Hello,

We are a young company that makes wearable pieces for stage performers, and several performers are already waiting for this one. We need a body-powered, cable-worked prosthetic arm, but as an extra limb: a third arm, worn on the chest and reaching out to the wearer's left. She works it with a cord in her right hand. It has no battery.

One pull should make it clap, about once a second, or grip something light such as a card or a spoon, up to 50 g. When she lets go, it must open by itself. The pull may be 20 N at most, over no more than 90 mm of hand travel.

It should reach at least 500 mm from the chest to the fingertips, and weigh no more than 500 g with its harness. With her left hand she wants to re-pose it, the elbow through 25° in all and the whole arm through 15°, and it must then stay put with the 50 g in its grip. People will bump into it: allow for 10 N at the palm from the side, and 30 N when somebody forces the elbow past its end.

Each harness is made to measure. The first wearer is 880 mm round the chest, and we will send a torso form. It should adjust by 30 mm each way for costumes. Use is indoors and dry. A worn cord must be replaceable between shows without taking the limb apart.

It should look hand-made, with a glossy black limb against a white harness.

We expect to order ten a year. The price should sit in the middle: neither a throwaway prop nor a luxury piece. Your maker would be a small prop workshop of two people. They have no money for moulds or dies, and they do all the fitting by hand.

Please send us a design we can build this season.

The designer's answer:

**What the arm has to hold up**

The arm hangs out sideways from one point on the chest, so its own weight is the main load. I estimate 320 g beyond the root, with its centre about 220 mm out from the pivot: 3.2 N × 0.22 m = 0.70 N m. The payload adds 0.5 N × 0.445 m = 0.22 N m. That makes 0.92 N m, and I design the root for 1.3. At the elbow, 1.9 N at 180 mm and 0.5 N at 310 mm give 0.5 N m, and I design for 0.6.

The links are 225 mm from root to elbow, 230 mm to the wrist, and a hand of about 146 mm. With the upper arm sloping 32° down and the elbow bent 37°, the fingertip is 555 mm from the root.

For the limbs I compare printed tubes with rolled card. At 1 mm wall the upper tube alone is about 40 cm³. Card is lighter than nylon for the same volume, and a large hollow print is dear. So both limbs are card, eight-sided and tapered: 88 to 81 mm across flats above the elbow, and 73 to 61 mm below. Eight strips of black cloth tape, in two lapped layers, close each seam and give the gloss. Printed spigots, 12 mm long, are glued into the ends.

**Clapping with one cord**

A hand with curling fingers would need a hinge or two in each finger, and it still couldn't clap. Two stiff hands need only two pins. The black hand turns on the wrist pin. A smaller white hand turns on a second pin, parallel to the first and 41 mm in front of it. The cord comes out of the black palm and is knotted behind the white one, so a pull shortens the span between them and closes both.

The black hand bends 45° and the white one swings 62°, where it lies parallel to the black. A steel extension spring opens the wrist. A rubber band from forearm to white hand opens the other, so letting go is enough. I estimate that the wrist moves first at about 3 N, and that the white hand then needs up to 11 N. A 20 N pull should leave about 2 N of pinch. With two gripping faces, 0.5 N of payload then needs a friction coefficient of only 0.5 / (2 × 2) = 0.125.

The hands meet after about 61 mm of cord. A knot on each side of the guide's mouth limits the run to 76 mm. The 15 mm beyond covers stretch, which I put at 6 mm, and leaves 9 mm for the knots to bed in.

**Taking the cord past the elbow**

A bare cord 8 mm over the elbow pivot would load the joint with 20 N × 8 mm = 0.16 N m at every pull, and each new pose would shift the stroke. I therefore run the 2 mm cord in a PTFE tube, 4 mm outside and 3 mm inside, seated on a shoulder in the root cap and another in the wrist block. The tube takes the thrust. It is cut 8 mm longer than its way. Straightening the elbow by 20° uses 8 mm × 0.35 rad = 2.8 mm of that, so it still bears at both ends. A second liner, 5 mm outside, carries the cord round the bend in the black palm.

**Joints that stay where they are put**

A fixed root would not allow re-posing, and detents would give only steps. Friction hinges suit both joints. At the root, disc springs press a 34 × 20 mm rubber ring onto the plywood chest plate with 325 N. At an assumed friction of 0.6 and a mean radius of 13.8 mm it holds 2.7 N m. Eight discs in series are pressed 1.5 mm in all, so 0.2 mm of settling costs an eighth of the force. A single disc, pressed 0.19 mm, would lose all of it. A curved peg in a slot stops the root at ±10°.

The elbow carries a sideways knock of 10 N × 290 mm = 2.9 N m. On a single lug, one small ring would have to resist that tilt. I use a clevis: a boxed tongue on the upper arm, 22 mm wide, between two cheeks of the forearm's ball. The cheeks' middles are 26.5 mm apart, so each takes about 110 N. The clevis also puts two rings to work: 2 × 151 N × 0.6 × 6.8 mm = 1.2 N m. That is less than the root holds, so I expect the elbow to give first. The elbow goes from 20° less bend to 10° more. At each end, two fingers land flat on blocks on the tongue.

**Hanging it on a person**

The band is 1.5 mm laminated cloth tape, closed at the back by hook and loop patches 70 mm long. Behind it, a 6 mm birch plywood plate about 120 × 70 mm spreads the arm's load, with 8 mm of foam toward the ribs. A printed cup sinks the pivot screw's head into the plate, away from her.

The left strap goes over the shoulder to a gusset on the upper arm. A rigid strap would fight the root hinge, so its back end is elastic: 14 mm of stretch at 0.85 N/mm lifts with 12 N, and the root can still move. The right strap only holds the band up, so two plies are enough.

**Making ten a year**

No mould or die pays at this volume. Plate, pad and rings are cut by laser. Card and tape pieces are cut flat and curved. The root cap, elbow halves, wrist block and both hands are awkward hollow shapes, so they are printed in PA12 powder with walls mostly about 1 mm. That process needs ways out for the powder, so every finger has a 4 mm vent, and the white hand has a hatch under a patch. The elbow's pivot holes are drilled to 5.1 mm after printing, because the M5 screw has to fit closely. Screws, nuts, springs, liners, cord, elastic and rubber band are bought.

**Putting it together, and a new cord**

The elbow is joined first and the liner threaded through it. The card tubes go on next, then the root cap and the finished wrist with its hands. Tape follows, then the cleat and rubber band. The arm is screwed to the harness from behind, the strap is fitted on the wearer, and then the cord goes in. A frayed string, tied round the guide's mouth, closes the slit there. Each pivot screw is turned until its springs are flat, then half a turn back. For a new cord that string comes off first. The cord is drawn through on a 1 mm nylon leader, and its stop knot enters beside the guide's mouth.

**Check against the brief**

- Reach, 500 mm: met. It is about 535 mm with the elbow most bent and 585 mm with it straightest.
- Mass, 500 g: met by estimate at about 430 g, to be weighed. My own budget was 375 g, and the overrun hangs mostly on the root.
- Hand travel, 90 mm: met, the knots allow 76 mm.
- Clap once a second, grip 50 g at 20 N, open by itself: to be tested. The 2 N pinch is the weak figure. If it falls short, the white hand needs a softer rubber band.
- Re-posing: met, 30° at the elbow and 20° at the root.
- Staying put: 2.7 against 0.92 N m at the root and 1.2 against 0.5 at the elbow. Both rest on the assumed friction, so to be tested.
- 10 N from the side: to be tested. I expect the hand to give by about 10 mm. The root takes the most, 10 N × 480 mm = 4.8 N m, and its ring, cup and boss have yet to be worked out for that.
- 30 N on the elbow's stop: to be tested. At the palm it makes 30 N × 290 mm = 8.7 N m, or about 180 N on each finger. The strength of fingers and blocks must be calculated before release.
- Girth: met, 880 mm ±35, with half the closure still engaged at either end.
- Cord change without dismantling the limb: provided for, to be tried.
- Dry indoor use: suits card, which would not stand a soaking.
- Black limb, white harness: met, and the lapped tape and frayed string give the hand-made look.
- Ten a year without moulds or dies: met.
- Price: not costed. It needs quotes for the prints and a count of the fitting hours.
- Building it this season: open until delivery times for prints and bought parts are known.

One more weak spot: when the cord is let go, the white hand strikes its rubber stop with an estimated 100 N. The arm behind that stop has a 10 mm radius at its root, and I want it cycled before the first show.

design.py (build123d, millimetres) builds the pieces and their assembly, and ends with product, the parts list, where each made piece names the folder of its shop programs. Its other words: bodies: what moves as one, the first standing still; joins: how the copies of a body hold; joints: a tree, each at 0 in the pose drawn; holds_by: the pair that keeps a setting, or hand, or load; flexible: thin and springy; stops: copies that meet at the end of a range; couples: gears, screws, belts and cables; springs: their two ends; cables: drawn only; order: each copy with the way it comes from, and how far; show: about six seconds of the product at work; stands: false if it is held, hung or bolted down; mounted: what a wall, door or bench holds; tube: a soft hose that may be pinched shut; slings: cloth or cord fast to two bodies; in_place: wound, tied or threaded where it sits; carries: the load of its use; yearly: how many are made in a year; spec: the ratings, loads, sizes and flows of such a product; tools: tool points with their payload. Part 1 of 2:

FILE: design.py
"""Wearable third arm: taped card limbs on a chest harness, with two hands that one cord claps together."""

import math
from functools import cache
from typing import NamedTuple

from build123d import *


class Limb(NamedTuple):
    """A tapered eight-sided card tube: where it starts and ends, its half width there, and the radius of its folds."""

    start: float
    end: float
    half_start: float
    half_end: float
    fold: float

    def half(self, x):
        return self.half_start + (self.half_end - self.half_start) * (x - self.start) / (self.end - self.start)


class Stack(NamedTuple):
    """Disc springs laid face to face: one disc's sizes, how far it is pressed."""

    outside: float
    bore: float
    thick: float
    free: float
    travel: float
    count: int

    def height(self, discs):
        return discs * (self.free - self.travel)


# Links and pose
ROOT_HEIGHT = 204  # above the white thumb, the lowest point
UPPER_LENGTH, FORE_LENGTH = 225, 230
ARM_YAW, UPPER_SLOPE, ELBOW_BEND, HAND_LIFT, WHITE_OPEN = 15, 32, 37, 15, 107
ROOT_RANGE, ELBOW_RANGE, WRIST_RANGE, WHITE_RANGE = (-10, 10), (-20, 10), (0, 45), (0, 62)  # the white hand shuts parallel to the bent black one

# Stock and fits
CARD, TAPE, WEBBING, PLYWOOD, FOAM, RUBBER, CLOSURE = 1, 0.5, 1.5, 6, 8, 1, 1  # thicknesses
RIGHT_STRAP_THICK = 2 * TAPE  # two plies, since it only holds the band up
WALL = 1
BLACK_WALL, WHITE_WALL = 1, 0.9
GLUE_GAP, PLAY, LEAD_IN = 0.1, 0.4, 0.5
OVER = 300  # a cut that goes through everything
CORD_D, KNOT_D = 2, 5
LINER_D, PALM_LINER_D, LINER_BORE = 4, 5, 3  # PTFE tubes; the thicker wall bears the bend in the palm
ELASTIC_WIDE, ELASTIC_THICK = 3.2, 1.1  # rubber band no. 35

# Card tubes and their tape; a patch is a list of (place along the limb, angle from the front toward the top)
FACETS, SEAM_GAP, SPIGOT = 8, 0.4, 12
UPPER = Limb(36, 186, 44, 40.5, 32)
FORE = Limb(32, 200, 36.5, 30.5, 26)
CAP = Limb(-14, UPPER.start, UPPER.half_start, UPPER.half_start, UPPER.fold)
UPPER_STRIP, FORE_STRIP = 48, 40
UNDER_LAYER, LAP_LAYER, PATCH_LAYER = 0, TAPE, 2 * TAPE
GUSSET = [(45, 1), (78, 16), (88, 15), (94, 21), (108, 26), (115, 91), (110, 118), (50, 118), (17, 96), (17, 77), (28, 62), (41, 48)]
ENTRY_PATCH = [(0, -6), (10, -9), (21, 0), (36, 20), (29, 38), (25, 58), (10, 54), (0, 50)]
ENTRY_GAP, ENTRY_GAP_SIZE = (14, 32), (6, 3)  # where the patch's strips don't meet
FORE_BAND = [(81, -17), (86, -57), (96, -74), (149, -74), (151, -57), (150, -20), (152, 29), (146, 30), (144, 54), (94, 44), (95, 34), (82, 33)]
FORE_BAND_LAP = [(82, 14), (151, 12), *FORE_BAND[6:]]
WRIST_WRAP = [(159, 32), (180, 9), (198, 23), (212, 27), (221, 52), (229, 72), (228, 118), (176, 118), (171, 78)]
WRIST_WRAP_LAP = [(177, 30), *WRIST_WRAP[1:5], (206, 44), (198, 33)]

# Harness, as worn: x across the wearer, y toward her back, z up, all from the root. The creases of its tape are left out
RIGHT_SIDE, LEFT_SIDE, BREASTBONE = -241, 57, -110
BACK, CHEST_TURN, BAND_RADII = 228, 12, (62, 62, 100, 48, 68)
BAND_ENDS, CLOSURE_SIZE, CLOSURE_Z, CLOSURE_TILT = (-58, -138), (70, 36, 4), -33, 14  # the lap at the back; the band is made to measure and adjusts by 35 mm each way
BAND_OUTLINE = [(-250, -94), (-210, -81), (-140, -72), (-102, -60), (-40, -40), (66, -50), (66, 6), (20, 24), (-12, 24), (-21, 19), (-57, 6), (-103, -7), (-126, -8), (-188, -16), (-250, -27)]
FACING_LIFT, FACING_TURN, FACING_FOLD = -96, 41, 40  # stuck down only as far as the breastbone; the bend is 4 mm of slack, of which the root takes 2
FACING_OUTLINE = [(-206, -45), (-179, -69), (-151, -62), (-102, -55), (-60, -46), (-40, -41), (-24, -45), (-19, -39), (-29, -24), (-13, -12), (-14, 15), (-21, 19), (-57, 6), (-103, -6), (-126, -7), (-165, -27), (-201, -29)]
EDGE_TAPE = [(-151, -63), (-146, -72), (-126, -67), (-126, -60)]  # on the band's lower edge, under the facing
STRAP_FOOT, BUST, SHOULDER_FOLD, SHOULDER_SLOPE, STRAP_EASE = -55, 80, 45, 10, 120
RIGHT_SHOULDER, LEFT_SHOULDER = 234, 188  # heights square to the slope of each shoulder
CHEST_LEAN, BACK_LEAN, LEFT_STRAP_TAIL, SHOULDER_BLADE = 66, 28, 71, 125
RIGHT_STRAP_OUTLINE = [(-178, STRAP_FOOT), (-125, STRAP_FOOT), (-124, -7), (-139, 24), (-164, 100), (-181, 151), (-198, 230), (-248, 230), (-219, 126), (-201, 79), (-184, 22), (-182, 0), (-187, -9), (-192, -15), (-178, -13)]
LEFT_STRAP_PLAN = [(60, -70), (99, -70), (14, 68), (-4, 110), (-15, 240), (-45, 240), (-35, 105), (-16, 66)]
LEFT_STRAP_FOOT, LEFT_STRAP_FACET, LEFT_STRAP_LAP = 66, 45, 40
LEFT_STRAP_WRAP = [(44, LEFT_STRAP_FACET), (50, 22), (88, 22), (101, 30), (96, LEFT_STRAP_FACET)]  # the foot follows the arm round, and is box-stitched to the gusset
STRAP_ELASTIC, STRAP_ELASTIC_AT = (30, 140), (-29, -25)  # 70 mm lie free, stretched from 56: it lifts the arm with 12 N, 6 N more or less at the root's stops

# Root plate and pad, from the root's axis
PLATE_OUTLINE = [(-92, -52), (-36, -34), (28, -42), (28, 21), (-12, 20), (-92, -10)]
PLATE_CORNER, PLATE_WINDOW, PLATE_WINDOW_D = 8, ((-74, -26), (-50, -17)), 20
CLOTH_CLEAR = 2  # degrees by which the band's slot outruns the plate's

# Friction pivots of root and elbow: ISO 7380 M5 screw, a stack of DIN 2093 disc springs, ISO 7089 washer (on a PTFE one at the root), ISO 7040 nut.
# Each screw is turned in until its stack is flat, and then half a turn back
SCREW_D, ROOT_SCREW, ELBOW_SCREW, SCREW_HOLE, PIVOT_HOLE = 5, 20, 40, 5.5, 5.1
HEAD_D, HEAD_HIGH, HEAD_TOP_D, KEY_FLATS = 9.5, 2.75, 3.8, 3
NUT_FLATS, NUT_HEX, NUT_HIGH, NUT_POCKET, NUT_BOSS_D = 8, 4.7, 6.2, 8.3, 14
WASHER_D, WASHER_BORE, WASHER_THICK = 10, 5.3, 1
ROOT_STACK = Stack(10, 5.2, 0.5, 0.75, 0.19, 8)  # A10: 325 N after 1.5 mm, so that 0.2 mm of settling costs an eighth
ELBOW_STACK = Stack(12.5, 6.2, 0.35, 0.8, 0.34, 4)  # C12.5: 151 N after 1.4 mm
ROOT_RING, ELBOW_RING = (34, 20), (18, 8)  # outside and bore; the root's ring holds 2.7 N m and the elbow's two 1.2, so the elbow gives first
ROOT_GRIP = 6.5  # from the washers to the nut
CUP_D, CUP_BORE, CUP_FLOOR, CUP_GAP, CUP_FLANGE_D, CUP_FLANGE = 16, 11, 2.5, 1, 24, 2  # the root's journal; it sinks the screw's head away from the ribs

# Root cap, with the guide in which the cord's stop knot runs
CAP_NOSE, CORD_MOUTH = 14, (-20, -17, 21)
ROOT_STANDOFF, ROOT_BOSS_D, PEG_WIDE, PEG_RADIUS, PEG_HALF_ANGLE, PEG_PLAY = 45, 45, 4.5, 19.5, 15, 0.5
ROOT_LAND_D, ROOT_RIB_Z, ROOT_RIB_EDGE = 36, 17, [(CAP.start, -30), (8, 6), (CAP.end, 24)]  # the ribs lead the boss's moment into the shell
FACING_PAD, FACING_PAD_D = (99, -2), 14
STROKE, MOUTH_LONG, KNOT_RUN_D, STAY_RAKE = 76, 8, 6.5, 54  # the hands meet after 61 mm; a 20 N pull stretches cord and liner by 6, and 9 are left for the knots to bed in
LINER_SEAT, LINER_SEAT_D, LINER_SHOULDER = 14, 8.5, 3
KNOT_WAY, KNOT_WAY_ANGLE, MOUTH_SLIT = 18, 35, 1.6  # a new cord's knot goes in beside the mouth, and the cord through the slit
TUFT_TURN, FRAY_D = 2.2, 2.6
TUFT_KNOT = [(-16, -21, 25, 3), (-11, -26, 26, 7.5), (-8, -33, 20, 5), (-3, -39, 15, 8), (1, -43, 8, 4.5), (6, -45, 1, 6.5), (12, -46, -4, 2.5), (19, -47, -8, 3)]
FRAYS = [((-14, -25, 24), [(-22, -22, 38), (-19, -29, 38), (-23, -27, 31)]), ((-11, -28, 25), [(-13, -27, 41), (-8, -29, 44), (-5, -34, 39)])]  # a root and its tips
THREAD_D, THREAD = 0.6, [(24, -46, 0), (25, -47, -14), (28, -42, -25), (35, -46, -16), (42, -47, -2)]  # the loose thread under the tuft

# Elbow
SOCKET_R, ELBOW_GAP, RIM_CUTBACK = 42, 0.6, 17
LAP_RISE, SOCKET_LAP, BALL_LAP = 0.3, -20, [(8, 14), (32, 2), (32, 24), (16, 24)]  # the laps of the elbow's tape are printed on it
BALL_R, BALL_SHOULDER = SOCKET_R - WALL - ELBOW_GAP, FORE.half_start + PATCH_LAYER + TAPE
ELBOW_LUMP = [(-26, 9, 22, 22), (-36, 10, 19, 17), (-41, 9, 16, 12), (-44, 5, 10, 8), (-46, 1, 4, 3)]  # z, x, half length, half width
# The hinge is a clevis: the socket's boxed tongue lies between two cheeks of the ball, and the screw goes through all three
TONGUE_HALF, TONGUE_HIGH, TONGUE_WALL, TONGUE_CORNER, TONGUE_BLEND, NOSE_R = 11, 17, 1.2, 4, 3, 15
TONGUE_ROOT, FLARE_HALF, FLARE_CORNER, FLARE_SETBACK = -35, 42, 38, 2  # from here the box flares out to the spigot's tip; its room does so later, which thickens the waist
HUB_R, HUB_WAIST_D, HUB_FLARE, CHEEK_THICK, CHEEK_HUB, CHEEK_FOOT, CHEEK_THROAT, CHEEK_BLEND = 12, 8, 3, 1.5, 2.5, 10, 22, 8
FINGER_R, STOP_X, CROSS_WALL_WINDOW = 31, (-30, -19), (12, 20, 4)  # each cheek's finger lands flat on a block at either end of the range
BALL_COVERED, KEY_TUBE_D, LINER_OVER, LINER_EYE_D, LINER_RISE = 16, 13, 8, 6, 16  # the liner rises over the hub and leaves by an eye in the nose
HUB_LONG, ELBOW_GRIP = 2 * TONGUE_HALF + RUBBER, 2 * (TONGUE_HALF + RUBBER + CHEEK_HUB)  # the grip is from the washer to the nut

# Wrist
WRIST_ROWS = [(FORE.end - FORE_LENGTH, 31.2, 31.3), (-15, 28.5, 30.7), (0, 24, 30.1), (24, 19, 29.2)]  # x, half depth, half height
HEEL_R, HEEL_END_R, HEEL_HALF, HEEL_WEDGE, HEEL_WINDOW, HEEL_GAP = 19, 12, 23, 55, 24, 0.6
HEEL_PASSAGE, LUG_R, STOP_LIP, FRONT_LIP = (10, 19, 32), 7, 5, 15  # the front lip is a beam from lug to lug, under the white hand's bracket
PIN_D, PIN_LENGTH, PIN_CHAMFER, PIN_BOSS_D, PIN_GLUE_HOLE, PUSH_HOLE, WHITE_PIN_Z = 3, 58, 0.4, 7, 3.3, 2, -20
GLUE_CUP_D, GLUE_CUP = 5, 2
CORD_OFFSET, DRUM_WIDE, NOZZLE_X, FUNNEL_X, FUNNEL_D, FUNNEL_LONG, BAR_THICK = 9, 8, -10, -54, 8, 4, 3
HEEL_HOOK, BLOCK_HOOK, HOOK_Z, HOOK_D, HOOK_LIP = (-5, 11), (-45, 11), 7, 3.5, 0.6
COIL_WIRE, COIL_D, COIL_LOOP = 0.6, 6.5, 6  # 30 mm free: 3.4 N with the wrist open, 5 N with it bent
WHITE_PIN, BRACKET_Z, BRACKET_THICK, EYE_R, WHITE_SLOT = (-4, -41), -17, 14, 6, 7
BRACKET_FOOT = [(-6, -28), (-7, 0), (-20, 0), (-30, -12), (-21, -33)]  # it sinks into the shell over its whole height, and runs back to the spigot
BRACKET_KNEE, KNEE_X = [(-31, -10), (-20, -10), (-25, 0)], (-19, -9)  # from the bracket's top up the shell
FRONT_WALL = 2  # the shell thickens toward the bracket
BUMPER_X, BUMPER_D, BUMPER_TOP_D, BUMPER_HIGH, STOP_ARM_TIP, STOP_ARM_ROOT = 20, 10, 8.4, 3, 2, 8
STOP_ARM_BLEND = 10  # the arm's root takes the white hand's blow when the cord is let go

# Hands. Palm rows: x, y from and to, z from and to. Digit rows: x, y, z
PALM_FULLNESS, DIGIT_DEPTH, WRAP_PITCH, WRAP_RIDGE = 2.6, 10, 14, 0.2
BLACK_PALM = [(2, -16, 17, -33, 27), (14, -14, 17, -37, 28), (28, -12.5, 16, -39, 32), (43, -12, 14, -41, 34), (58, -12, 13, -43, 32), (72, -11, 12, -45, 27), (85, -10, 9, -41, 25), (95, -5, 3, -31, 14)]
BLACK_DIGITS = {
    "thumb": [(32, 1, 4, 14), (35, 0, 21, 20), (42, -2, 36, 16.5), (52, -5, 50, 13), (65, -9, 60, 10.5), (80, -14, 68, 9)],
    "index": [(58, 0, 14, 12), (84, -1, 17, 12), (102, -3, 24, 10), (115, -7, 30, 9), (130, -12, 39, 8)],
    "middle": [(64, 0, -2, 9), (89, -1, -3, 11.5), (110, -4, -5, 10.5), (129, -9, -1, 9.5), (146, -15, 7, 9)],
    "ring": [(60, 0, -21, 9), (84, -1, -25, 11), (103, -4, -26, 10), (118, -8, -27, 8.5), (133, -12, -24, 8)],
    "little": [(46, 0, -26, 9), (68, 0, -35, 11), (85, -3, -45, 8), (97, -6, -54, 7.5), (107, -10, -65, 6)],
}
PALM_PATCH = [(38, 17), (30, -20), (38, -23), (44, -30), (54, -29), (64, -28), (73, 5), (51, 15)]
PATCH_SEAT, PALM_EYE, PATCH_HOLE, EYE_D = 13, (51, -5), 4, 3
PALM_FUNNEL_X, PALM_GRIP = 4, (84, -12, -3)  # things are pinched beyond the cord, at the root of the fingers
WHITE_PALM = [(-8, -1, 10, -42, 5), (-4, -6, 14, -51, 10), (6, -8, 15, -58, 12), (20, -9, 13, -62, 13), (36, -9, 13, -62, 13), (50, -8, 14, -60, 11), (60, 2, 14, -50, 2)]
WHITE_DIGITS = {
    "thumb": [(17, -1, -38, 12), (19, 0, -56, 17), (23, 5, -76, 13), (31, 15, -95, 8.5), (41, 28, -112, 5.5)],
    "index": [(8, 7, -46, 7), (26, 7, -48, 9.5), (48, 9, -51, 10.5), (64, 9, -52, 10.5), (78, 7, -53, 9.5), (91, 6, -53, 8)],
    "middle": [(12, 6, -30, 6), (28, 8, -31, 9), (48, 10, -32, 10.5), (60, 11, -33, 10.5), (80, 7.5, -34, 10), (101, 3, -34, 8.5)],
    "ring": [(12, 6, -12, 6), (28, 8, -13, 9), (44, 8.5, -14, 10), (60, 11.5, -15, 10.5), (80, 8, -15, 9.5), (100, 1, -13, 8)],
    "little": [(8, 7, 2, 6), (26, 8, 3, 8.5), (44, 8, 1, 9.5), (58, 11.5, -2, 10), (72, 8, 1, 9), (86, 2, 5, 7)],
}
WHITE_SPUR = [(12, 2, -49, 6), (7, 12, -50, 7), (1, 19, -49, 5.5), (-3, 26, -47, 4.5), (-7, 32, -44, 4)]  # the curl at the ball of the thumb
WHITE_EYE_X, WHITE_FACE, KNOT_Z, FAN_X, FAN_Z = 32, 17, -22, 27, (-23, -6)  # the cord fans from its knot toward the black palm's eye
BACK_SEAT, BACK_SEAT_X, BACK_SEAT_Z = 9.5, (14, 52), (-46, -2)
HATCH_X, HATCH, BACK_PATCH, VENT_D = 44, (9, 36), (16, 44), 4  # powder is blown out through each digit from its vent
KNUCKLE_HOOK, KNUCKLE_POST, BAND_HALF = (68, -8, -33), 22, 7  # the rubber band lies on a hook behind the middle knuckle, where it rubs on no finger
CLEAT_AT, CLEAT_ANGLE, CLEAT_BASE, CLEAT_HIGH, CLEAT_THICK = 117, -16, (14, 16, 3), 5, 3

# The cord in the wearer's right hand, from the root
GRASP = (-198, -50, 163)
FINGER_TURNS = [(-226, -56, 185), (-243, -70, 180), (-232, -86, 166), (-204, -78, 150), (-196, -60, 146), (-218, -48, 168), (-246, -56, 181), (-251, -74, 177)]
TAIL = [(-239, -82, 162), (-249, -75, 103), (-272, -70, 74), (-289, -70, 42), (-276, -70, 21), (-250, -70, 10), (-254, -70, -16), (-270, -70, -31), (-291, -70, -43), (-284, -74, -48), (-257, -74, -33), (-271, -70, -90), (-280, -70, -142)]
BIGHT = [(-249, -72, 103), (-251, -72, 70), (-244, -66, 28), (-251, -66, -28), (-257, -64, -34), (-254, -62, -5), (-240, -60, 40), (-224, -55, 100), (-208, -52, 150)]

# Frames of the links
ROOT = Pos(0, 0, ROOT_HEIGHT)
UPPER_AT = ROOT * Rot(0, 0, -ARM_YAW) * Rot(0, UPPER_SLOPE, 0)
ELBOW_AT = UPPER_AT * Pos(UPPER_LENGTH, 0, 0)
FORE_AT = ELBOW_AT * Rot(0, -ELBOW_BEND, 0)
WRIST_AT = FORE_AT * Pos(FORE_LENGTH, 0, 0)
LIFT = Rot(0, -HAND_LIFT, 0)
HAND_AT = WRIST_AT * LIFT
WHITE_AT = HAND_AT * Pos(*WHITE_PIN, 0) * Rot(0, 0, -WHITE_OPEN)
PLATE_AT = ROOT * Rot(0, 0, CHEST_TURN) * Pos(0, ROOT_STANDOFF + RUBBER, 0) * Rot(90, 0, 0)  # on the band's outer face, z outward
PIVOT_AT = ELBOW_AT * Rot(90, 0, 0)  # in the middle of the tongue, z toward the nut
LINER_EYE_AT = Pos(0, 0, LINER_OVER) * Rot(0, 90 - LINER_RISE, 0)  # over the tongue's hub, z along the liner
PLATE_FACE = PLATE_AT * Pos(0, 0, -WEBBING)
ROOT_SEAT, ELBOW_SEAT = PLATE_AT * Pos(0, 0, RUBBER), PIVOT_AT * Pos(0, 0, -ELBOW_GRIP / 2)  # where the washers bear


def point(frame, *at):
    return (frame * Pos(*at)).position


def way(frame, *toward):
    return point(frame, *toward) - frame.position


def polar(radius, angle):
    return radius * math.cos(math.radians(angle)), radius * math.sin(math.radians(angle))


def chest_y(x):
    """The band's outer face where it lies on the root plate."""
    return PLATE_AT.position.Y + (x - PLATE_AT.position.X) * math.tan(math.radians(CHEST_TURN))


FRONT = chest_y(BREASTBONE)
INNER_BACK = BACK - WEBBING - 2 * CLOSURE
BAND_PATH = [(BAND_ENDS[0], INNER_BACK), (RIGHT_SIDE, INNER_BACK), (RIGHT_SIDE, FRONT), (BREASTBONE, FRONT), (LEFT_SIDE, chest_y(LEFT_SIDE)), (LEFT_SIDE, BACK), (BAND_ENDS[1], BACK)]
FACING_PATH = [(RIGHT_SIDE, INNER_BACK), (RIGHT_SIDE, FRONT), (FACING_LIFT, FRONT), (0, FRONT + FACING_LIFT * math.tan(math.radians(FACING_TURN)))]
FACING_AT = ROOT * Pos(FACING_LIFT, FRONT, 0) * Rot(0, 0, -FACING_TURN) * Rot(90, 0, 0)
CLOSURE_AT = ROOT * Pos(sum(BAND_ENDS) / 2, INNER_BACK, CLOSURE_Z) * Rot(0, -CLOSURE_TILT, 0) * Rot(-90, 0, 0)

RIGHT_STRAP_PLANE = Plane.YZ.rotated((0, -SHOULDER_SLOPE, 0))
RIGHT_STRAP_PATH = [(INNER_BACK - WEBBING, STRAP_FOOT), (INNER_BACK - WEBBING, BUST), (INNER_BACK - BACK_LEAN, RIGHT_SHOULDER), (FRONT + CHEST_LEAN, RIGHT_SHOULDER), (FRONT + WEBBING, BUST), (FRONT + WEBBING, STRAP_FOOT)]
RIGHT_STRAP_RADII = (STRAP_EASE, SHOULDER_FOLD, SHOULDER_FOLD, STRAP_EASE)

GUSSET_AT = ROOT.inverse() * UPPER_AT * Rot(-LEFT_STRAP_FACET, 0, 0)
GUSSET_FACE = point(GUSSET_AT, LEFT_STRAP_FOOT, -UPPER.half(LEFT_STRAP_FOOT) - PATCH_LAYER - TAPE - WEBBING, 0)
GUSSET_NORMAL = way(GUSSET_AT, UPPER.half(0) - UPPER.half(1), -1, 0).normalized()
LEFT_STRAP_PLANE = Plane((0, 0, 0), x_dir=(0, 1, 0), z_dir=Vector(0, 1, 0).cross(GUSSET_NORMAL))
LEFT_STRAP_RADII = (SHOULDER_FOLD, SHOULDER_FOLD, 2 * SHOULDER_FOLD)


def left_strap_path():
    """From the elastic at the back, over the shoulder, and down the slope of the gusset."""
    foot = LEFT_STRAP_PLANE.to_local_coords(GUSSET_FACE)
    up = LEFT_STRAP_PLANE.to_local_coords(GUSSET_NORMAL.cross(LEFT_STRAP_PLANE.z_dir)).normalized()
    top, end = foot + up * ((LEFT_SHOULDER - foot.Y) / up.Y), foot - up * LEFT_STRAP_LAP
    inside = BACK - 2 * WEBBING
    return [(inside, LEFT_STRAP_TAIL), (inside, SHOULDER_BLADE), (inside - BACK_LEAN, LEFT_SHOULDER), (top.X, top.Y), (end.X, end.Y)]


CLEAT_AT_FORE = Rot(-CLEAT_ANGLE, 0, 0) * Pos(CLEAT_AT, -FORE.half(CLEAT_AT) - PATCH_LAYER - 2 * TAPE, 0)
BAND_START = point(FORE_AT * CLEAT_AT_FORE, 0, -CLEAT_HIGH, 0)
BAND_SPAN = point(WHITE_AT, *KNUCKLE_HOOK) - BAND_START
RUBBER_BAND_AT = Plane(BAND_START, x_dir=BAND_SPAN, z_dir=BAND_SPAN.cross(way(FORE_AT * CLEAT_AT_FORE, 0, 0, 1))).location
CORD_SPAN = point(UPPER_AT, *CORD_MOUTH) - point(ROOT, *GRASP)
CORD_AT = Plane(point(UPPER_AT, *CORD_MOUTH), z_dir=CORD_SPAN).location  # at the guide's mouth, z inward
GUIDE = Plane(UPPER_AT.inverse() * CORD_AT)
KNOT_RUN = STROKE + KNOT_D + WALL
GUIDE_LONG = MOUTH_LONG + KNOT_RUN + LINER_SHOULDER + LINER_SEAT
END_KNOT = (WHITE_EYE_X, -BACK_SEAT - math.sqrt(KNOT_D**2 - EYE_D**2) / 2, KNOT_Z)
COIL_SPAN = HEEL_HOOK[0] - BLOCK_HOOK[0]
WRIST_GUIDE = Plane((0, CORD_OFFSET, PALM_EYE[1]), x_dir=(0, 1, 0), z_dir=(1, 0, 0))  # the cord's line past the wrist pin, in the black hand's frame
PALM_BEND = CORD_OFFSET + PATCH_SEAT
BACK_PATCH_AT = Plane.XZ.offset(BACK_SEAT).location * Pos(HATCH_X, sum(BACK_SEAT_Z) / 2)


# Shapes that several pieces share
def octagon(limb, x, grow):
    with BuildSketch() as section:
        RegularPolygon(limb.half(x) + grow, FACETS, major_radius=False, rotation=180 / FACETS)
        fillet(section.vertices(), limb.fold + grow)
    return section.sketch


def tube(limb, start, end, grow):
    """The limb's solid, grown outward from the outside of its card."""
    with BuildPart() as solid:
        for x in (start, end):
            with BuildSketch(Plane.YZ.offset(x)):
                RegularPolygon(limb.half(x) + grow, FACETS, major_radius=False, rotation=180 / FACETS)
        loft(ruled=True)
        fillet(solid.edges().filter_by_position(Axis.X, start + 1, end - 1), limb.fold + grow)
    return solid.part


def spigot(limb, at, reach):
    """A ring that is glued into the end of a card tube."""
    narrowest = max(at, at + reach)
    with BuildPart() as ring:
        with BuildSketch(Plane.YZ.offset(at - math.copysign(WALL, reach))):
            add(octagon(limb, narrowest, -CARD - GLUE_GAP))
            Circle(spigot_bore(limb, at, reach), mode=Mode.SUBTRACT)
        extrude(amount=reach + math.copysign(WALL, reach))
        tip = ring.faces().sort_by(Axis.X)[-1 if reach > 0 else 0]
        chamfer(tip.outer_wire().edges(), LEAD_IN)
    return ring.part


def spigot_bore(limb, at, reach):
    return limb.half(max(at, at + reach)) - CARD - GLUE_GAP - WALL


def tape(limb, layer, outline, thick=TAPE):
    """A piece of tape that lies on a limb."""
    places, angles = zip(*outline)
    middle, start, end = (min(angles) + max(angles)) / 2, min(places) - 1, max(places) + 1
    with BuildPart() as fan:
        for depth in (5, 60):
            with BuildSketch(Plane.XZ.rotated((-middle, 0, 0)).offset(depth)):
                Polygon([(x, depth * math.tan(math.radians(a - middle))) for x, a in outline], align=None)
        loft(ruled=True)
    with BuildPart() as patch:
        add(tube(limb, start, end, layer + thick))
        add(tube(limb, start - 1, end + 1, layer), mode=Mode.SUBTRACT)
        add(fan.part, mode=Mode.INTERSECT)
    return patch.part


def strip_outline(limb, width):
    half = lambda x: math.degrees(width / 2 / (limb.half(x) + TAPE))
    return [(limb.start, -half(limb.start)), (limb.end, -half(limb.end)), (limb.end, half(limb.end)), (limb.start, half(limb.start))]


def ribbon(path, radii, thickness):
    """The edge view of a curved band: its rounded path, and its thickness to the left of it."""
    points = [Vector(p) for p in path]
    lefts = [Vector(0, 0, 1).cross(b - a).normalized() for a, b in zip(points, points[1:])]
    pairs = list(zip([lefts[0], *lefts], [*lefts, lefts[-1]]))
    beside = [p + (a + b) * (thickness / (1 + a.dot(b))) for p, (a, b) in zip(points, pairs)]
    with BuildSketch() as section:
        with BuildLine():
            FilletPolyline(points, radius=radii)
            FilletPolyline(beside, radius=[r - thickness * math.copysign(1, a.cross(b).Z) for r, (a, b) in zip(radii, pairs[1:])])
            Line(points[0], beside[0])
            Line(points[-1], beside[-1])
        make_face()
    return section.sketch


def sector(radius, start, end):
    with BuildSketch() as section:
        with BuildLine():
            arc = CenterArc((0, 0), radius, start, end - start)
            Polyline(arc @ 1, (0, 0), arc @ 0)
        make_face()
    return section.sketch


def peg_arc(play=0, swing=(0, 0)):
    """The root's curved stop peg; with play and a swing, the slot whose ends stop it."""
    half = PEG_HALF_ANGLE - math.degrees(play / PEG_RADIUS)
    with BuildSketch() as slot:
        SlotArc(Edge.make_circle(PEG_RADIUS, start_angle=swing[0] - half, end_angle=swing[1] + half), PEG_WIDE + 2 * play)
    return slot.sketch


def nut_trap(floor, hole=SCREW_HOLE):
    """Screw hole, and the nut's pocket with its lead-in, behind a friction face at z = 0."""
    with BuildPart() as trap:
        Cylinder(hole / 2, 2 * (floor + NUT_HIGH))
        for height, flare in ((0, 0), (NUT_HEX - LEAD_IN, 0), (NUT_HEX, LEAD_IN)):
            with BuildSketch(Plane.XY.offset(floor + height)):
                RegularPolygon(NUT_POCKET / 2 + flare, 6, major_radius=False)
        loft(ruled=True)
    return trap.part


def bore(diameter, long):
    """A hole along z from 0, with a lead-in at each mouth."""
    radius = diameter / 2
    with BuildPart() as hole:
        with BuildSketch(Plane.XZ):
            Polygon((0, 0), (radius + LEAD_IN, 0), (radius, LEAD_IN), (radius, long - LEAD_IN), (radius + LEAD_IN, long), (0, long), align=None)
        revolve(axis=Axis.Z)
    return hole.part


def liner_seat(long):
    """A socket along z from 0 for the liner's end, and the cord's hole through the shoulder on which it bears."""
    radius = (LINER_D + PLAY) / 2
    with BuildPart() as seat:
        with BuildSketch(Plane.XZ):
            Polygon((0, 0), (radius + LEAD_IN, 0), (radius, LEAD_IN), (radius, long), (EYE_D / 2, long), (EYE_D / 2, long + LINER_SHOULDER - WALL), (EYE_D / 2 + LEAD_IN, long + LINER_SHOULDER), (0, long + LINER_SHOULDER), align=None)
        revolve(axis=Axis.Z)
    return seat.part


def funnel(mouth, throat):
    with BuildPart() as cone:
        Cone(mouth / 2, throat / 2, FUNNEL_LONG, align=(Align.CENTER, Align.CENTER, Align.MIN))
    return cone.part


def pipe(path, outside, inside=0):
    with BuildPart() as swept:
        with BuildSketch(Plane(path @ 0, z_dir=path % 0)):
            Circle(outside / 2)
            if inside:
                Circle(inside / 2, mode=Mode.SUBTRACT)
        sweep(path=path)
    return swept.part


def palm(rows, wall=0):
    with BuildPart() as solid:
        for k, (x, y0, y1, z0, z1) in enumerate(rows):
            inward = wall * ((k == 0) - (k == len(rows) - 1))
            deep, high = (y1 - y0) / 2 - wall, (z1 - z0) / 2 - wall
            full = lambda v: math.copysign(abs(v) ** (2 / PALM_FULLNESS), v)
            with BuildSketch(Plane.YZ.offset(x + inward)):
                with BuildLine():
                    Spline([((y0 + y1) / 2 + deep * full(c), (z0 + z1) / 2 + high * full(s)) for c, s in (polar(1, 30 * i) for i in range(12))], periodic=True)
                make_face()
        loft()
    return solid.part


def digit(rows, wall=0, flat=(0, 1, 0)):
    """A finger with a round tip, ridged by the turns of its tape, and flattened where it widens into the palm."""
    path = Edge.make_spline([r[:3] for r in rows])
    marks = [path.param_at_point(r[:3]) * path.length for r in rows]
    tip = rows[-1][3]

    def half_width(s):
        k = max(i for i in range(len(rows) - 1) if marks[i] <= s + 1e-6)
        return rows[k][3] + (rows[k + 1][3] - rows[k][3]) * (s - marks[k]) / (marks[k + 1] - marks[k])

    count, stations = round((path.length - tip) / (WRAP_PITCH / 3)), []
    for k in range(count + 1):
        s, grow = wall + (path.length - tip - wall) * k / count, WRAP_RIDGE * polar(1, 120 * (count - k))[0] - wall
        stations.append((s, half_width(s) + grow, min(0.95 * half_width(s), DIGIT_DEPTH) + grow))
    last, wide, deep = stations[-1]
    stations += [(last + (tip - wall) * rise, wide * left, deep * left) for left, rise in (polar(1, a) for a in (28, 54, 78))]
    with BuildPart() as solid:
        for s, wide, deep in stations:
            along = path % (s / path.length)
            with BuildSketch(Plane(path @ (s / path.length), x_dir=along.cross(Vector(flat)), z_dir=along)):
                Ellipse(wide, deep)
        loft()
    return solid.part


def vent(rows, side):
    """A hole into a digit's hollow near its tip, on the side that is turned away."""
    path = Edge.make_spline([r[:3] for r in rows])
    at, out = 1 - 1.5 * rows[-1][3] / path.length, Vector(0, side, 0)
    with BuildPart() as hole:
        with BuildSketch(Plane(path @ at, z_dir=out - (path % at) * out.dot(path % at))):
            Circle(VENT_D / 2)
        extrude(amount=DIGIT_DEPTH)
    return hole.part


def heel(grow=0):
    """The barrel on which the black hand turns."""
    with BuildPart() as barrel:
        with BuildSketch(Plane.XZ.rotated((0, 0, 180))):
            with BuildLine():
                arc = ThreePointArc((HEEL_END_R + grow, -HEEL_HALF - grow), (HEEL_R + grow, 0), (HEEL_END_R + grow, HEEL_HALF + grow))
                Polyline(arc @ 1, (0, HEEL_HALF + grow), (0, -HEEL_HALF - grow), arc @ 0)
            make_face()
        revolve(axis=Axis.Z)
    return barrel.part


def spring_post(long):
    """A post with a head for a loop of the return spring, which lies at z = 0."""
    radius = HOOK_D / 2
    with BuildPart() as post:
        with BuildSketch(Plane.XZ):
            Polygon((0, -long), (radius, -long), (radius, WALL), (radius + HOOK_LIP, WALL), (radius, WALL + radius), (0, WALL + radius), align=None)
        revolve(axis=Axis.Z)
    return post.part


def band_post(long):
    """A flat post with a head for the rubber band, which lies at z = 0."""
    top = Plane.XY.offset(ELASTIC_WIDE / 2 + PLAY)
    with BuildPart() as post:
        with BuildSketch(top):
            SlotOverall(2 * BAND_HALF, CLEAT_THICK, rotation=90)
        extrude(amount=-long)
        with BuildSketch(top):
            SlotOverall(2 * (BAND_HALF + ELASTIC_THICK), CLEAT_THICK + 2 * ELASTIC_THICK, rotation=90)
        extrude(amount=CLEAT_THICK / 2)
    return post.part


# Harness
def make_chest_band():
    with BuildPart() as band:
        with BuildSketch():
            add(ribbon(BAND_PATH, BAND_RADII, WEBBING))
        extrude(amount=OVER, both=True)
        with BuildSketch(Plane.XZ):
            Polygon(BAND_OUTLINE, align=None)
        extrude(amount=-OVER, mode=Mode.INTERSECT)
        with BuildSketch(Plane(ROOT.inverse() * PLATE_AT)):
            Circle(ROOT_LAND_D / 2 + 2 * PEG_PLAY)
            add(peg_arc(2 * PEG_PLAY, (ROOT_RANGE[0] - CLOTH_CLEAR, ROOT_RANGE[1] + CLOTH_CLEAR)))
        extrude(amount=-2 * WEBBING, mode=Mode.SUBTRACT)
    return band.part


def make_band_facing():
    with BuildPart() as facing:
        with BuildSketch():
            add(ribbon(FACING_PATH, [BAND_RADII[1], FACING_FOLD], -TAPE))
        extrude(amount=OVER, both=True)
        with BuildSketch(Plane.XZ):
            Polygon(FACING_OUTLINE, align=None)
        extrude(amount=OVER, both=True, mode=Mode.INTERSECT)
    return facing.part


def make_edge_tape():
    with BuildPart() as strip:
        with BuildSketch():
            Polygon(EDGE_TAPE, align=None)
        extrude(amount=TAPE)
    return strip.part


def make_right_strap():
    with BuildPart() as strap:
        with BuildSketch(RIGHT_STRAP_PLANE):
            add(ribbon(RIGHT_STRAP_PATH, RIGHT_STRAP_RADII, RIGHT_STRAP_THICK))
        extrude(amount=-OVER)
        with BuildSketch(Plane.XZ):
            Polygon(RIGHT_STRAP_OUTLINE, align=None)
        extrude(amount=-OVER, mode=Mode.INTERSECT)
    return strap.part


def make_left_strap():
    with BuildPart() as strap:
        with BuildSketch(LEFT_STRAP_PLANE):
            add(ribbon(left_strap_path(), LEFT_STRAP_RADII, WEBBING))
        extrude(amount=OVER, both=True)
        with BuildSketch():
            Polygon(LEFT_STRAP_PLAN, align=None)
        extrude(amount=OVER, both=True, mode=Mode.INTERSECT)
        with BuildSketch(Plane(GUSSET_AT)):
            with Locations(tuple(Plane(GUSSET_AT).to_local_coords(GUSSET_FACE))[:2]):
                Rectangle(4 * LEFT_STRAP_LAP, 4 * WEBBING)
        extrude(amount=-2 * LEFT_STRAP_LAP, mode=Mode.SUBTRACT)
        add(tape(UPPER, PATCH_LAYER + TAPE, LEFT_STRAP_WRAP, WEBBING).moved(ROOT.inverse() * UPPER_AT))
    return strap.part


def make_strap_elastic():
    with BuildPart() as webbing:
        with BuildSketch():
            Rectangle(*STRAP_ELASTIC, align=(Align.CENTER, Align.MIN))
        extrude(amount=WEBBING)
    return webbing.part


def make_closure():
    with BuildPart() as patch:
        with BuildSketch():
            RectangleRounded(*CLOSURE_SIZE)
        extrude(amount=CLOSURE)
    return patch.part


def plate_outline():
    with BuildSketch() as outline:
        Polygon(PLATE_OUTLINE, align=None)
        fillet(outline.vertices(), PLATE_CORNER)
    return outline.sketch


def make_root_plate():
    with BuildPart() as plate:
        with BuildSketch():
            add(plate_outline())
            Circle((CUP_D + PLAY) / 2, mode=Mode.SUBTRACT)
            add(peg_arc(PEG_PLAY, ROOT_RANGE), mode=Mode.SUBTRACT)
            SlotArc(Edge.make_line(*PLATE_WINDOW), PLATE_WINDOW_D, mode=Mode.SUBTRACT)
        extrude(amount=PLYWOOD)
    return plate.part


def make_chest_pad():
    with BuildPart() as pad:
        with BuildSketch():
            add(plate_outline())
            Circle((CUP_FLANGE_D + WALL) / 2, mode=Mode.SUBTRACT)
        extrude(amount=FOAM)
    return pad.part


# Friction pivots
def ring(outside, bore, thick):
    with BuildPart() as washer:
        with BuildSketch():
            Circle(outside / 2)
            Circle(bore / 2, mode=Mode.SUBTRACT)
        extrude(amount=thick)
    return washer.part


def make_friction_washer():
    return ring(*ROOT_RING, RUBBER)


def make_elbow_washer():
    return ring(*ELBOW_RING, RUBBER)


def make_washer():
    return ring(WASHER_D, WASHER_BORE, WASHER_THICK)


def disc_spring(stack):
    """As fitted, pressed down by its working travel."""
    top = stack.height(1)
    with BuildPart() as disc:
        with BuildSketch(Plane.XZ):
            Polygon((stack.outside / 2, 0), (stack.outside / 2, stack.thick), (stack.bore / 2, top), (stack.bore / 2, top - stack.thick), align=None)
        revolve(axis=Axis.Z)
    return disc.part


def make_disc_spring():
    return disc_spring(ROOT_STACK)


def make_elbow_spring():
    return disc_spring(ELBOW_STACK)


def disc_places(base, stack):
    """From the steel washer outward, each disc turned the other way."""
    return [base * Pos(0, 0, -stack.height(k + 1 - k % 2)) * Rot(180 * (k % 2), 0, 0) for k in range(stack.count)]


def head_place(base, stack):
    return base * Rot(180, 0, 0) * Pos(0, 0, stack.height(stack.count))


def make_spring_cup():
    """Its flange bears on the back of the root plate, and the washers on its floor at z = 0."""
    back = -RUBBER - WEBBING - PLYWOOD
    with BuildPart() as cup:
        with BuildSketch(Plane.XZ):
            Polygon((SCREW_HOLE / 2, 0), (CUP_BORE / 2, 0), (CUP_BORE / 2, back - CUP_FLANGE), (CUP_FLANGE_D / 2, back - CUP_FLANGE), (CUP_FLANGE_D / 2, back), (CUP_D / 2, back), (CUP_D / 2, CUP_FLOOR), (SCREW_HOLE / 2, CUP_FLOOR), align=None)
        revolve(axis=Axis.Z)
        rims = cup.edges().filter_by(GeomType.CIRCLE).group_by(Axis.Z)
        chamfer([*rims[0], rims[-1].sort_by(SortBy.RADIUS)[-1]], LEAD_IN)
    return cup.part


def button_screw(long):
    with BuildPart() as screw:
        with BuildSketch(Plane.XZ):
            with BuildLine():
                dome = RadiusArc((HEAD_D / 2, LEAD_IN), (HEAD_TOP_D / 2, HEAD_HIGH), -SCREW_D)
                Polyline(dome @ 1, (0, HEAD_HIGH), (0, -long), (SCREW_D / 2, -long), (SCREW_D / 2, 0), (HEAD_D / 2, 0), dome @ 0)
            make_face()
        revolve(axis=Axis.Z)
        chamfer(screw.edges().group_by(Axis.Z)[0], LEAD_IN)
        with BuildSketch(Plane.XY.offset(HEAD_HIGH)):
            RegularPolygon(KEY_FLATS / 2, 6, major_radius=False)
        extrude(amount=LEAD_IN - HEAD_HIGH, mode=Mode.SUBTRACT)
    return screw.part


def make_pivot_screw():
    return button_screw(ROOT_SCREW)


def make_elbow_screw():
    return button_screw(ELBOW_SCREW)


def make_lock_nut():
    with BuildPart() as nut:
        with BuildSketch():
            RegularPolygon(NUT_FLATS / 2, 6, major_radius=False)
        extrude(amount=NUT_HEX)
        Cylinder(NUT_FLATS / 2 - PLAY, NUT_HIGH, align=(Align.CENTER, Align.CENTER, Align.MIN))
        Hole(SCREW_D / 2)
    return nut.part


# Upper arm
def cap_body(grow):
    inward = PATCH_LAYER - grow
    with BuildPart() as body:
        with BuildSketch(Plane.YZ.offset(CAP.start + inward)):
            add(octagon(CAP, 0, grow))
        extrude(amount=CAP.end - CAP.start - 2 * inward)
        fillet(body.faces().sort_by(Axis.X)[0].edges(), CAP_NOSE - inward)
    return body.part


def make_root_cap():
    pivot = Plane(UPPER_AT.inverse() * ROOT_SEAT)
    floor = CUP_FLOOR + CUP_GAP
    beside = Plane(GUIDE.origin, x_dir=GUIDE.z_dir.cross(Vector(0, 1, 0)).cross(GUIDE.z_dir), z_dir=GUIDE.z_dir)  # x toward the chest
    with BuildPart() as room:
        add(cap_body(PATCH_LAYER - WALL))
        with BuildSketch(pivot.offset(floor)):
            Circle(ROOT_BOSS_D / 2 - 2 * WALL)
        extrude(amount=ROOT_STANDOFF - floor - 2 * WALL)
        with BuildSketch(Plane.YZ.offset(CAP.end)):
            Circle(spigot_bore(UPPER, UPPER.start, SPIGOT))
        extrude(amount=-2 * WALL)
    with BuildPart() as reach:
        add(cap_body(PATCH_LAYER - WALL / 2))
        with BuildSketch(Plane.YZ.offset(CAP.end - WALL)):
            Circle(spigot_bore(UPPER, UPPER.start, SPIGOT) + WALL / 2)
        extrude(amount=GUIDE_LONG)
    with BuildPart() as stay:
        with BuildSketch(Plane(GUIDE.origin, x_dir=GUIDE.z_dir, z_dir=GUIDE.z_dir.cross(Vector(0, 0, 1)))):
            Polygon((0, 0), (GUIDE_LONG, 0), (GUIDE_LONG - STAY_RAKE, CAP.half_end), (0, CAP.half_end), align=None)
        extrude(amount=WALL / 2, both=True)
        add(reach.part, mode=Mode.INTERSECT)
    with BuildPart() as inner:
        add(cap_body(PATCH_LAYER - WALL / 2))
        with BuildSketch(pivot.offset(floor / 2)):
            Circle(ROOT_BOSS_D / 2 - WALL)
        extrude(amount=ROOT_STANDOFF - floor)
    with BuildPart() as ribs:
        with BuildSketch(Plane.XY.offset(ROOT_RIB_Z), Plane.XY.offset(-ROOT_RIB_Z)):
            Polygon((-OVER, ROOT_RIB_EDGE[0][1]), *ROOT_RIB_EDGE, (CAP.end, OVER), (-OVER, OVER), align=None)
        extrude(amount=WALL / 2, both=True)
        add(inner.part, mode=Mode.INTERSECT)
    with BuildPart() as cap:
        add(cap_body(PATCH_LAYER))
        with BuildSketch(pivot):
            Circle(ROOT_BOSS_D / 2)
        extrude(amount=ROOT_STANDOFF)
        with BuildSketch(Plane(UPPER_AT.inverse() * FACING_AT)):
            with Locations(FACING_PAD):
                Circle(FACING_PAD_D / 2)
        extrude(amount=-CAP_NOSE)
        add(room.part, mode=Mode.SUBTRACT)
        add(spigot(UPPER, UPPER.start, SPIGOT))
        add(ribs.part)
        for diameter, start, end in ((ROOT_LAND_D, 0, -WEBBING), (ROOT_RING[1] - PLAY, -WEBBING, -WEBBING - RUBBER / 2), (CUP_D + 4 * WALL, floor, ROOT_GRIP), (NUT_BOSS_D, ROOT_GRIP, ROOT_GRIP + NUT_HEX)):
            with BuildSketch(pivot.offset(start)):
                Circle(diameter / 2)
            extrude(amount=end - start)
        with BuildSketch(pivot.offset(floor)):
            Circle((CUP_D + PLAY) / 2)
        extrude(amount=-ROOT_GRIP, mode=Mode.SUBTRACT)
        add(nut_trap(ROOT_GRIP).moved(pivot.location), mode=Mode.SUBTRACT)
        with BuildSketch(pivot):
            add(peg_arc())
        extrude(amount=-RUBBER - WEBBING - PLYWOOD + LEAD_IN)
        add(stay.part)
        with BuildSketch(GUIDE):
            Circle(LINER_SEAT_D / 2)
        extrude(amount=GUIDE_LONG)
        add(bore(CORD_D + PLAY, MOUTH_LONG).moved(GUIDE.location), mode=Mode.SUBTRACT)
        with BuildSketch(GUIDE.offset(MOUTH_LONG)):
            Circle(KNOT_RUN_D / 2)
        extrude(amount=KNOT_RUN, mode=Mode.SUBTRACT)
        add(liner_seat(LINER_SEAT).moved(GUIDE.location * Pos(0, 0, GUIDE_LONG) * Rot(180, 0, 0)), mode=Mode.SUBTRACT)
        with BuildSketch(Plane(beside.location * Pos(0, 0, KNOT_WAY) * Rot(0, -KNOT_WAY_ANGLE, 0))):
            Circle((KNOT_RUN_D - LEAD_IN) / 2)
        extrude(amount=-2 * KNOT_WAY, mode=Mode.SUBTRACT)
        with BuildSketch(beside):
            Rectangle(KNOT_RUN_D, MOUTH_SLIT, align=(Align.MIN, Align.CENTER))
        extrude(amount=KNOT_WAY - KNOT_D, mode=Mode.SUBTRACT)
    return cap.part


def make_tuft():
    """A string tied round the guide's mouth: its knot lies on the cap, and its ends are frayed."""
    with BuildPart() as tuft:
        with Locations(GUIDE.offset(TUFT_TURN).location):
            Torus(LINER_SEAT_D / 2 + TUFT_TURN - PLAY, TUFT_TURN)
        add(digit(TUFT_KNOT, flat=(1, 0, 0)))
        for root, tips in FRAYS:
            for reach in (Vector(tip) - Vector(root) for tip in tips):
                with BuildSketch(Plane(Vector(root) + reach / 8, z_dir=reach)):
                    Circle(FRAY_D / 2)
                extrude(amount=reach.length * 7 / 8)
        add(cap_body(PATCH_LAYER), mode=Mode.SUBTRACT)
        add(tube(CAP, 0, CAP.end, PATCH_LAYER + TAPE), mode=Mode.SUBTRACT)
        with BuildSketch(GUIDE):
            Circle(LINER_SEAT_D / 2)
        extrude(amount=MOUTH_LONG, both=True, mode=Mode.SUBTRACT)
    return tuft.part


def core(limb):
    with BuildPart() as card:
        add(tube(limb, limb.start, limb.end, 0))
        add(tube(limb, limb.start - 1, limb.end + 1, -CARD), mode=Mode.SUBTRACT)
        Box(2 * limb.end + 2, 2 * limb.half_start, SEAM_GAP, align=(Align.CENTER, Align.MIN, Align.CENTER), mode=Mode.SUBTRACT)
    return card.part


def make_upper_core():
    return core(UPPER)


def make_upper_under_tape():
    return tape(UPPER, UNDER_LAYER, strip_outline(UPPER, UPPER_STRIP))


def make_upper_lap_tape():
    return tape(UPPER, LAP_LAYER, strip_outline(UPPER, UPPER_STRIP))


def make_gusset():
    return tape(UPPER, PATCH_LAYER, GUSSET)


def make_entry_patch():
    with BuildPart() as patch:
        add(tape(CAP, PATCH_LAYER, ENTRY_PATCH))
        with BuildSketch(Plane.XZ.rotated((-ENTRY_GAP[1], 0, 0))):
            with Locations((ENTRY_GAP[0], 0)):
                SlotOverall(*ENTRY_GAP_SIZE)
        extrude(amount=OVER, mode=Mode.SUBTRACT)
    return patch.part


def liner_paths():
    """In the upper arm's frame: from the root's seat through the elbow's eye, and from there to the shoulder in the wrist."""
    seat, guide = GUIDE.location * Pos(0, 0, GUIDE_LONG), UPPER_AT.inverse() * HAND_AT * WRIST_GUIDE.location
    eye = Pos(UPPER_LENGTH, 0, 0) * LINER_EYE_AT
    with BuildLine() as upper:
        Line(point(seat, 0, 0, -LINER_SEAT), seat.position)
        Spline([seat.position, eye.position], tangents=[way(seat, 0, 0, 1), way(eye, 0, 0, 1)])
        past = Line(eye.position, point(eye, 0, 0, NOSE_R))
    with BuildLine() as fore:
        bow = Spline([past @ 1, point(guide, 0, 0, FUNNEL_X)], tangents=[way(eye, 0, 0, 1), way(guide, 0, 0, 1)])
        Line(bow @ 1, point(guide, 0, 0, NOZZLE_X - LINER_SHOULDER))
    return upper.wire(), fore.wire()


def make_liner():
    return pipe(liner_paths()[0], LINER_D, LINER_BORE)

# Elbow
RIM_PLANE = Plane((-RIM_CUTBACK / 2, 0, 0), z_dir=(2 * SOCKET_R, 0, RIM_CUTBACK))


def tongue(wall):
    """A box with a round nose, which flares out to the socket's spigot; with a wall, the room in it."""
    mouth, waist = UPPER.end - UPPER_LENGTH - SPIGOT - wall / 2, TONGUE_ROOT - FLARE_SETBACK * bool(wall)
    with BuildPart() as box:
        for x, wide, high, corner in ((mouth, FLARE_HALF, FLARE_HALF, FLARE_CORNER), (waist, TONGUE_HALF, TONGUE_HIGH, TONGUE_CORNER), (0, TONGUE_HALF, NOSE_R, TONGUE_CORNER)):
            with BuildSketch(Plane.YZ.offset(x)):
                RectangleRounded(2 * (wide - wall), 2 * (high - wall), corner - wall)
        loft(ruled=True)
        fillet(box.edges().filter_by_position(Axis.X, waist - GLUE_GAP, waist + GLUE_GAP), TONGUE_BLEND)
        with BuildSketch(Plane.YZ):
            RectangleRounded(2 * (TONGUE_HALF - wall), 2 * (NOSE_R - wall), TONGUE_CORNER - wall)
            split(bisect_by=Plane.XZ, keep=Keep.BOTTOM)
        revolve(axis=Axis.Y, revolution_arc=180)
    return box.part


def make_elbow_socket():
    start = UPPER.end - UPPER_LENGTH
    inside, seat, pilot = spigot_bore(UPPER, UPPER.end, -SPIGOT), TONGUE_HALF - TONGUE_WALL, (ELBOW_RING[1] - PLAY) / 2
    with BuildPart() as stops:  # a block above and one below each finger, grown out of the box's corners
        with BuildSketch(Plane.XZ):
            Polygon((TONGUE_ROOT, -TONGUE_HIGH), (0, -NOSE_R), (0, NOSE_R), (TONGUE_ROOT, TONGUE_HIGH), align=None)
            with Locations((sum(STOP_X) / 2, 0)):
                Rectangle(STOP_X[1] - STOP_X[0], OVER, mode=Mode.INTERSECT)
            Rectangle(OVER, 2 * HUB_R, mode=Mode.SUBTRACT)
        extrude(amount=ELBOW_GRIP / 2 + WALL, both=True)
    with BuildPart() as box:
        add(tongue(0))
        add(stops.part)
        add(tongue(TONGUE_WALL), mode=Mode.SUBTRACT)
        fillet([edge for edge in box.edges().filter_by(Axis.X) if abs(abs(edge.center().Y) - TONGUE_HALF) + abs(abs(edge.center().Z) - HUB_R) < GLUE_GAP], RUBBER - GLUE_GAP)
        with BuildSketch(Plane.YZ.offset(sum(STOP_X) / 2)):  # a cross wall backs the four blocks
            RectangleRounded(2 * TONGUE_HALF - TONGUE_WALL, TONGUE_HIGH + NOSE_R - TONGUE_WALL / 2, TONGUE_CORNER - TONGUE_WALL / 2)
            RectangleRounded(*CROSS_WALL_WINDOW, mode=Mode.SUBTRACT)
        extrude(amount=TONGUE_WALL / 2, both=True)
        with BuildSketch(Plane.YZ):
            Circle(inside + WALL / 3)
        extrude(amount=OVER, both=True, mode=Mode.INTERSECT)
        with BuildSketch():  # the hub, with a seat and a pilot for each friction washer
            half = [(HUB_WAIST_D / 2, seat - HUB_FLARE), (ELBOW_RING[0] / 2, seat), (ELBOW_RING[0] / 2, TONGUE_HALF), (pilot, TONGUE_HALF), (pilot, HUB_LONG / 2), (0, HUB_LONG / 2)]
            Polygon(*half, *[(r, -y) for r, y in half[::-1]], align=None)
        revolve(axis=Axis.Y)
        add(bore(PIVOT_HOLE, HUB_LONG).moved(Plane.XZ.offset(-HUB_LONG / 2).location), mode=Mode.SUBTRACT)
        with BuildSketch(Plane(LINER_EYE_AT).offset(HUB_WAIST_D / 2)):
            Circle(LINER_EYE_D / 2)
        extrude(amount=NOSE_R, mode=Mode.SUBTRACT)
    with BuildPart() as socket:
        with BuildSketch():
            Polygon((start, inside), (start + WALL, inside), (start + 3 * WALL, SOCKET_R - WALL), (WALL, SOCKET_R - WALL), (WALL, SOCKET_R + LAP_RISE), (SOCKET_LAP, SOCKET_R + LAP_RISE), (SOCKET_LAP, SOCKET_R), (start, SOCKET_R), align=None)
        revolve(axis=Axis.X)
        split(bisect_by=RIM_PLANE, keep=Keep.BOTTOM)
        add(spigot(UPPER, UPPER.end, -SPIGOT).moved(Pos(-UPPER_LENGTH, 0, 0)))
        add(box.part)
    return socket.part


def elbow_body(wall):
    with BuildPart() as lump:
        for z, x, long, wide in ELBOW_LUMP[: -1 if wall else None]:
            with BuildSketch(Plane.XY.offset(z + wall / 2)):
                with Locations((x, 0)):
                    Ellipse(long - 2 * wall, wide - 2 * wall)
        loft()
    with BuildPart() as body:
        with BuildSketch():
            with BuildLine():
                ball = CenterArc((0, 0), BALL_R - wall, 90, 90)
                Polyline(ball @ 1, (FORE.start - wall, 0), (FORE.start - wall, BALL_SHOULDER - wall), ball @ 0)
            make_face()
        revolve(axis=Axis.X)
        add(lump.part)
    return body.part


def finger():
    """A cheek's hub and its stop finger, whose flanks lie along the upper arm at the two ends of the elbow's range."""
    swing = (ELBOW_RANGE[1] - ELBOW_RANGE[0]) / 2
    root = polar(HUB_R, 90 - swing)
    tip = root[1] - (FINGER_R - root[0]) * math.tan(math.radians(swing))
    with BuildSketch() as outline:
        with Locations(Rot(0, 0, 180 - ELBOW_BEND - sum(ELBOW_RANGE) / 2)):
            Polygon(root, (root[0], -root[1]), (FINGER_R, -tip), (FINGER_R, tip), align=None)
        Circle(HUB_R)
    return outline.sketch


def make_elbow_ball():
    inside, face = spigot_bore(FORE, FORE.start, SPIGOT), TONGUE_HALF + RUBBER
    back, front = Plane.XZ.offset(-face), Plane.XZ.offset(face)
    with BuildPart() as reach:
        add(elbow_body(WALL / 2))
        with BuildSketch(Plane.YZ.offset(FORE.start - WALL)):
            Circle(inside + WALL / 2)
        extrude(amount=SPIGOT)
    with BuildPart() as cheeks:
        for plane, out in ((back, -1), (front, 1)):
            with BuildSketch(plane):
                half = [(CHEEK_THROAT, 0), (FORE.start + SPIGOT / 2, inside), (FORE.start + SPIGOT / 2, BALL_R), (FORE.start - CHEEK_FOOT, BALL_R), polar(HUB_R, 90)]
                Polygon(*half, *[(x, -z) for x, z in half[:0:-1]], align=None)
                add(finger())
                fillet([vertices().sort_by_distance(corner)[0] for corner in (half[0], half[-1], polar(HUB_R, -90))], CHEEK_BLEND)
            extrude(amount=out * CHEEK_THICK)
        with BuildSketch(back):
            Circle(KEY_TUBE_D / 2 + WALL)
        extrude(amount=-BALL_R)
        add(reach.part, mode=Mode.INTERSECT)
        for plane, out in ((back, -1), (front, 1)):
            with BuildSketch(plane):
                add(finger())
            extrude(amount=out * CHEEK_HUB)
        tips = cheeks.edges().filter_by(GeomType.LINE).filter_by(lambda edge: abs(abs(edge.center().Y) - face) < GLUE_GAP)
        chamfer(tips.sort_by(Axis.X)[:2], WALL)  # they ride up on the friction washers as the ball goes on
        with BuildSketch(front.offset(CHEEK_HUB)):
            Circle(NUT_BOSS_D / 2)
        extrude(amount=NUT_HEX)
    with BuildPart() as lap:
        with Locations(Plane.YZ):
            Cone(BALL_R + LAP_RISE, BALL_SHOULDER + LAP_RISE, FORE.start, align=(Align.CENTER, Align.CENTER, Align.MIN))
        with BuildSketch(Plane.XZ):
            Polygon(BALL_LAP, align=None)
        extrude(amount=OVER, mode=Mode.INTERSECT)
    with BuildPart() as ball:
        add(elbow_body(0))
        add(lap.part)
        add(elbow_body(WALL), mode=Mode.SUBTRACT)
        with BuildSketch(Plane.YZ.offset(FORE.start)):
            Circle(inside)
        extrude(amount=-2 * WALL, mode=Mode.SUBTRACT)
        split(bisect_by=Plane(Rot(0, ELBOW_BEND, 0) * RIM_PLANE.offset(-BALL_COVERED).location), keep=Keep.TOP)
        add(spigot(FORE, FORE.start, SPIGOT))
        add(cheeks.part)
        add(nut_trap(CHEEK_HUB, PIVOT_HOLE).moved(Rot(0, ELBOW_BEND, 0) * front.location), mode=Mode.SUBTRACT)
        with BuildSketch(back):
            Circle(PIVOT_HOLE / 2)
        extrude(amount=-CHEEK_HUB, mode=Mode.SUBTRACT)
        with BuildSketch(back.offset(-CHEEK_HUB)):
            Circle(KEY_TUBE_D / 2)
        extrude(amount=-BALL_R, mode=Mode.SUBTRACT)
    return ball.part


# Forearm
def make_fore_core():
    return core(FORE)


def make_fore_under_tape():
    return tape(FORE, UNDER_LAYER, strip_outline(FORE, FORE_STRIP))


def make_fore_lap_tape():
    return tape(FORE, LAP_LAYER, strip_outline(FORE, FORE_STRIP))


def make_fore_band():
    return tape(FORE, PATCH_LAYER, FORE_BAND)


def make_fore_band_lap():
    return tape(FORE, PATCH_LAYER + TAPE, FORE_BAND_LAP)


def make_wrist_wrap():
    return tape(FORE, PATCH_LAYER, WRIST_WRAP)


def make_wrist_wrap_lap():
    return tape(FORE, PATCH_LAYER + TAPE, WRIST_WRAP_LAP)


def make_cleat():
    skin = tube(FORE, FORE.start, FORE.end, PATCH_LAYER + TAPE).moved(CLEAT_AT_FORE.inverse())
    with BuildPart() as post:
        add(band_post(2 * BAND_HALF).moved((FORE_AT * CLEAT_AT_FORE).inverse() * RUBBER_BAND_AT))
        split(bisect_by=Plane.XZ, keep=Keep.TOP)
    with BuildPart() as cleat:
        with BuildSketch(Plane.XZ.offset(CLEAT_THICK / 2)):
            RectangleRounded(*CLEAT_BASE)
        extrude(amount=-CLEAT_HIGH)
        add(post.part)
        add(skin, mode=Mode.SUBTRACT)
    return cleat.part


# Wrist and hands
def wrist_body(wall, more=0):
    """The wrist's outside, or the room inside a wall that is thicker by more at the front."""
    with BuildPart() as body:
        for x, deep, high in WRIST_ROWS:
            with BuildSketch(Plane.YZ.offset(x + wall * (x == WRIST_ROWS[0][0]))):
                with Locations((more / 2, 0)):
                    Ellipse(deep - wall - more / 2, high - wall)
        loft()
    return body.part
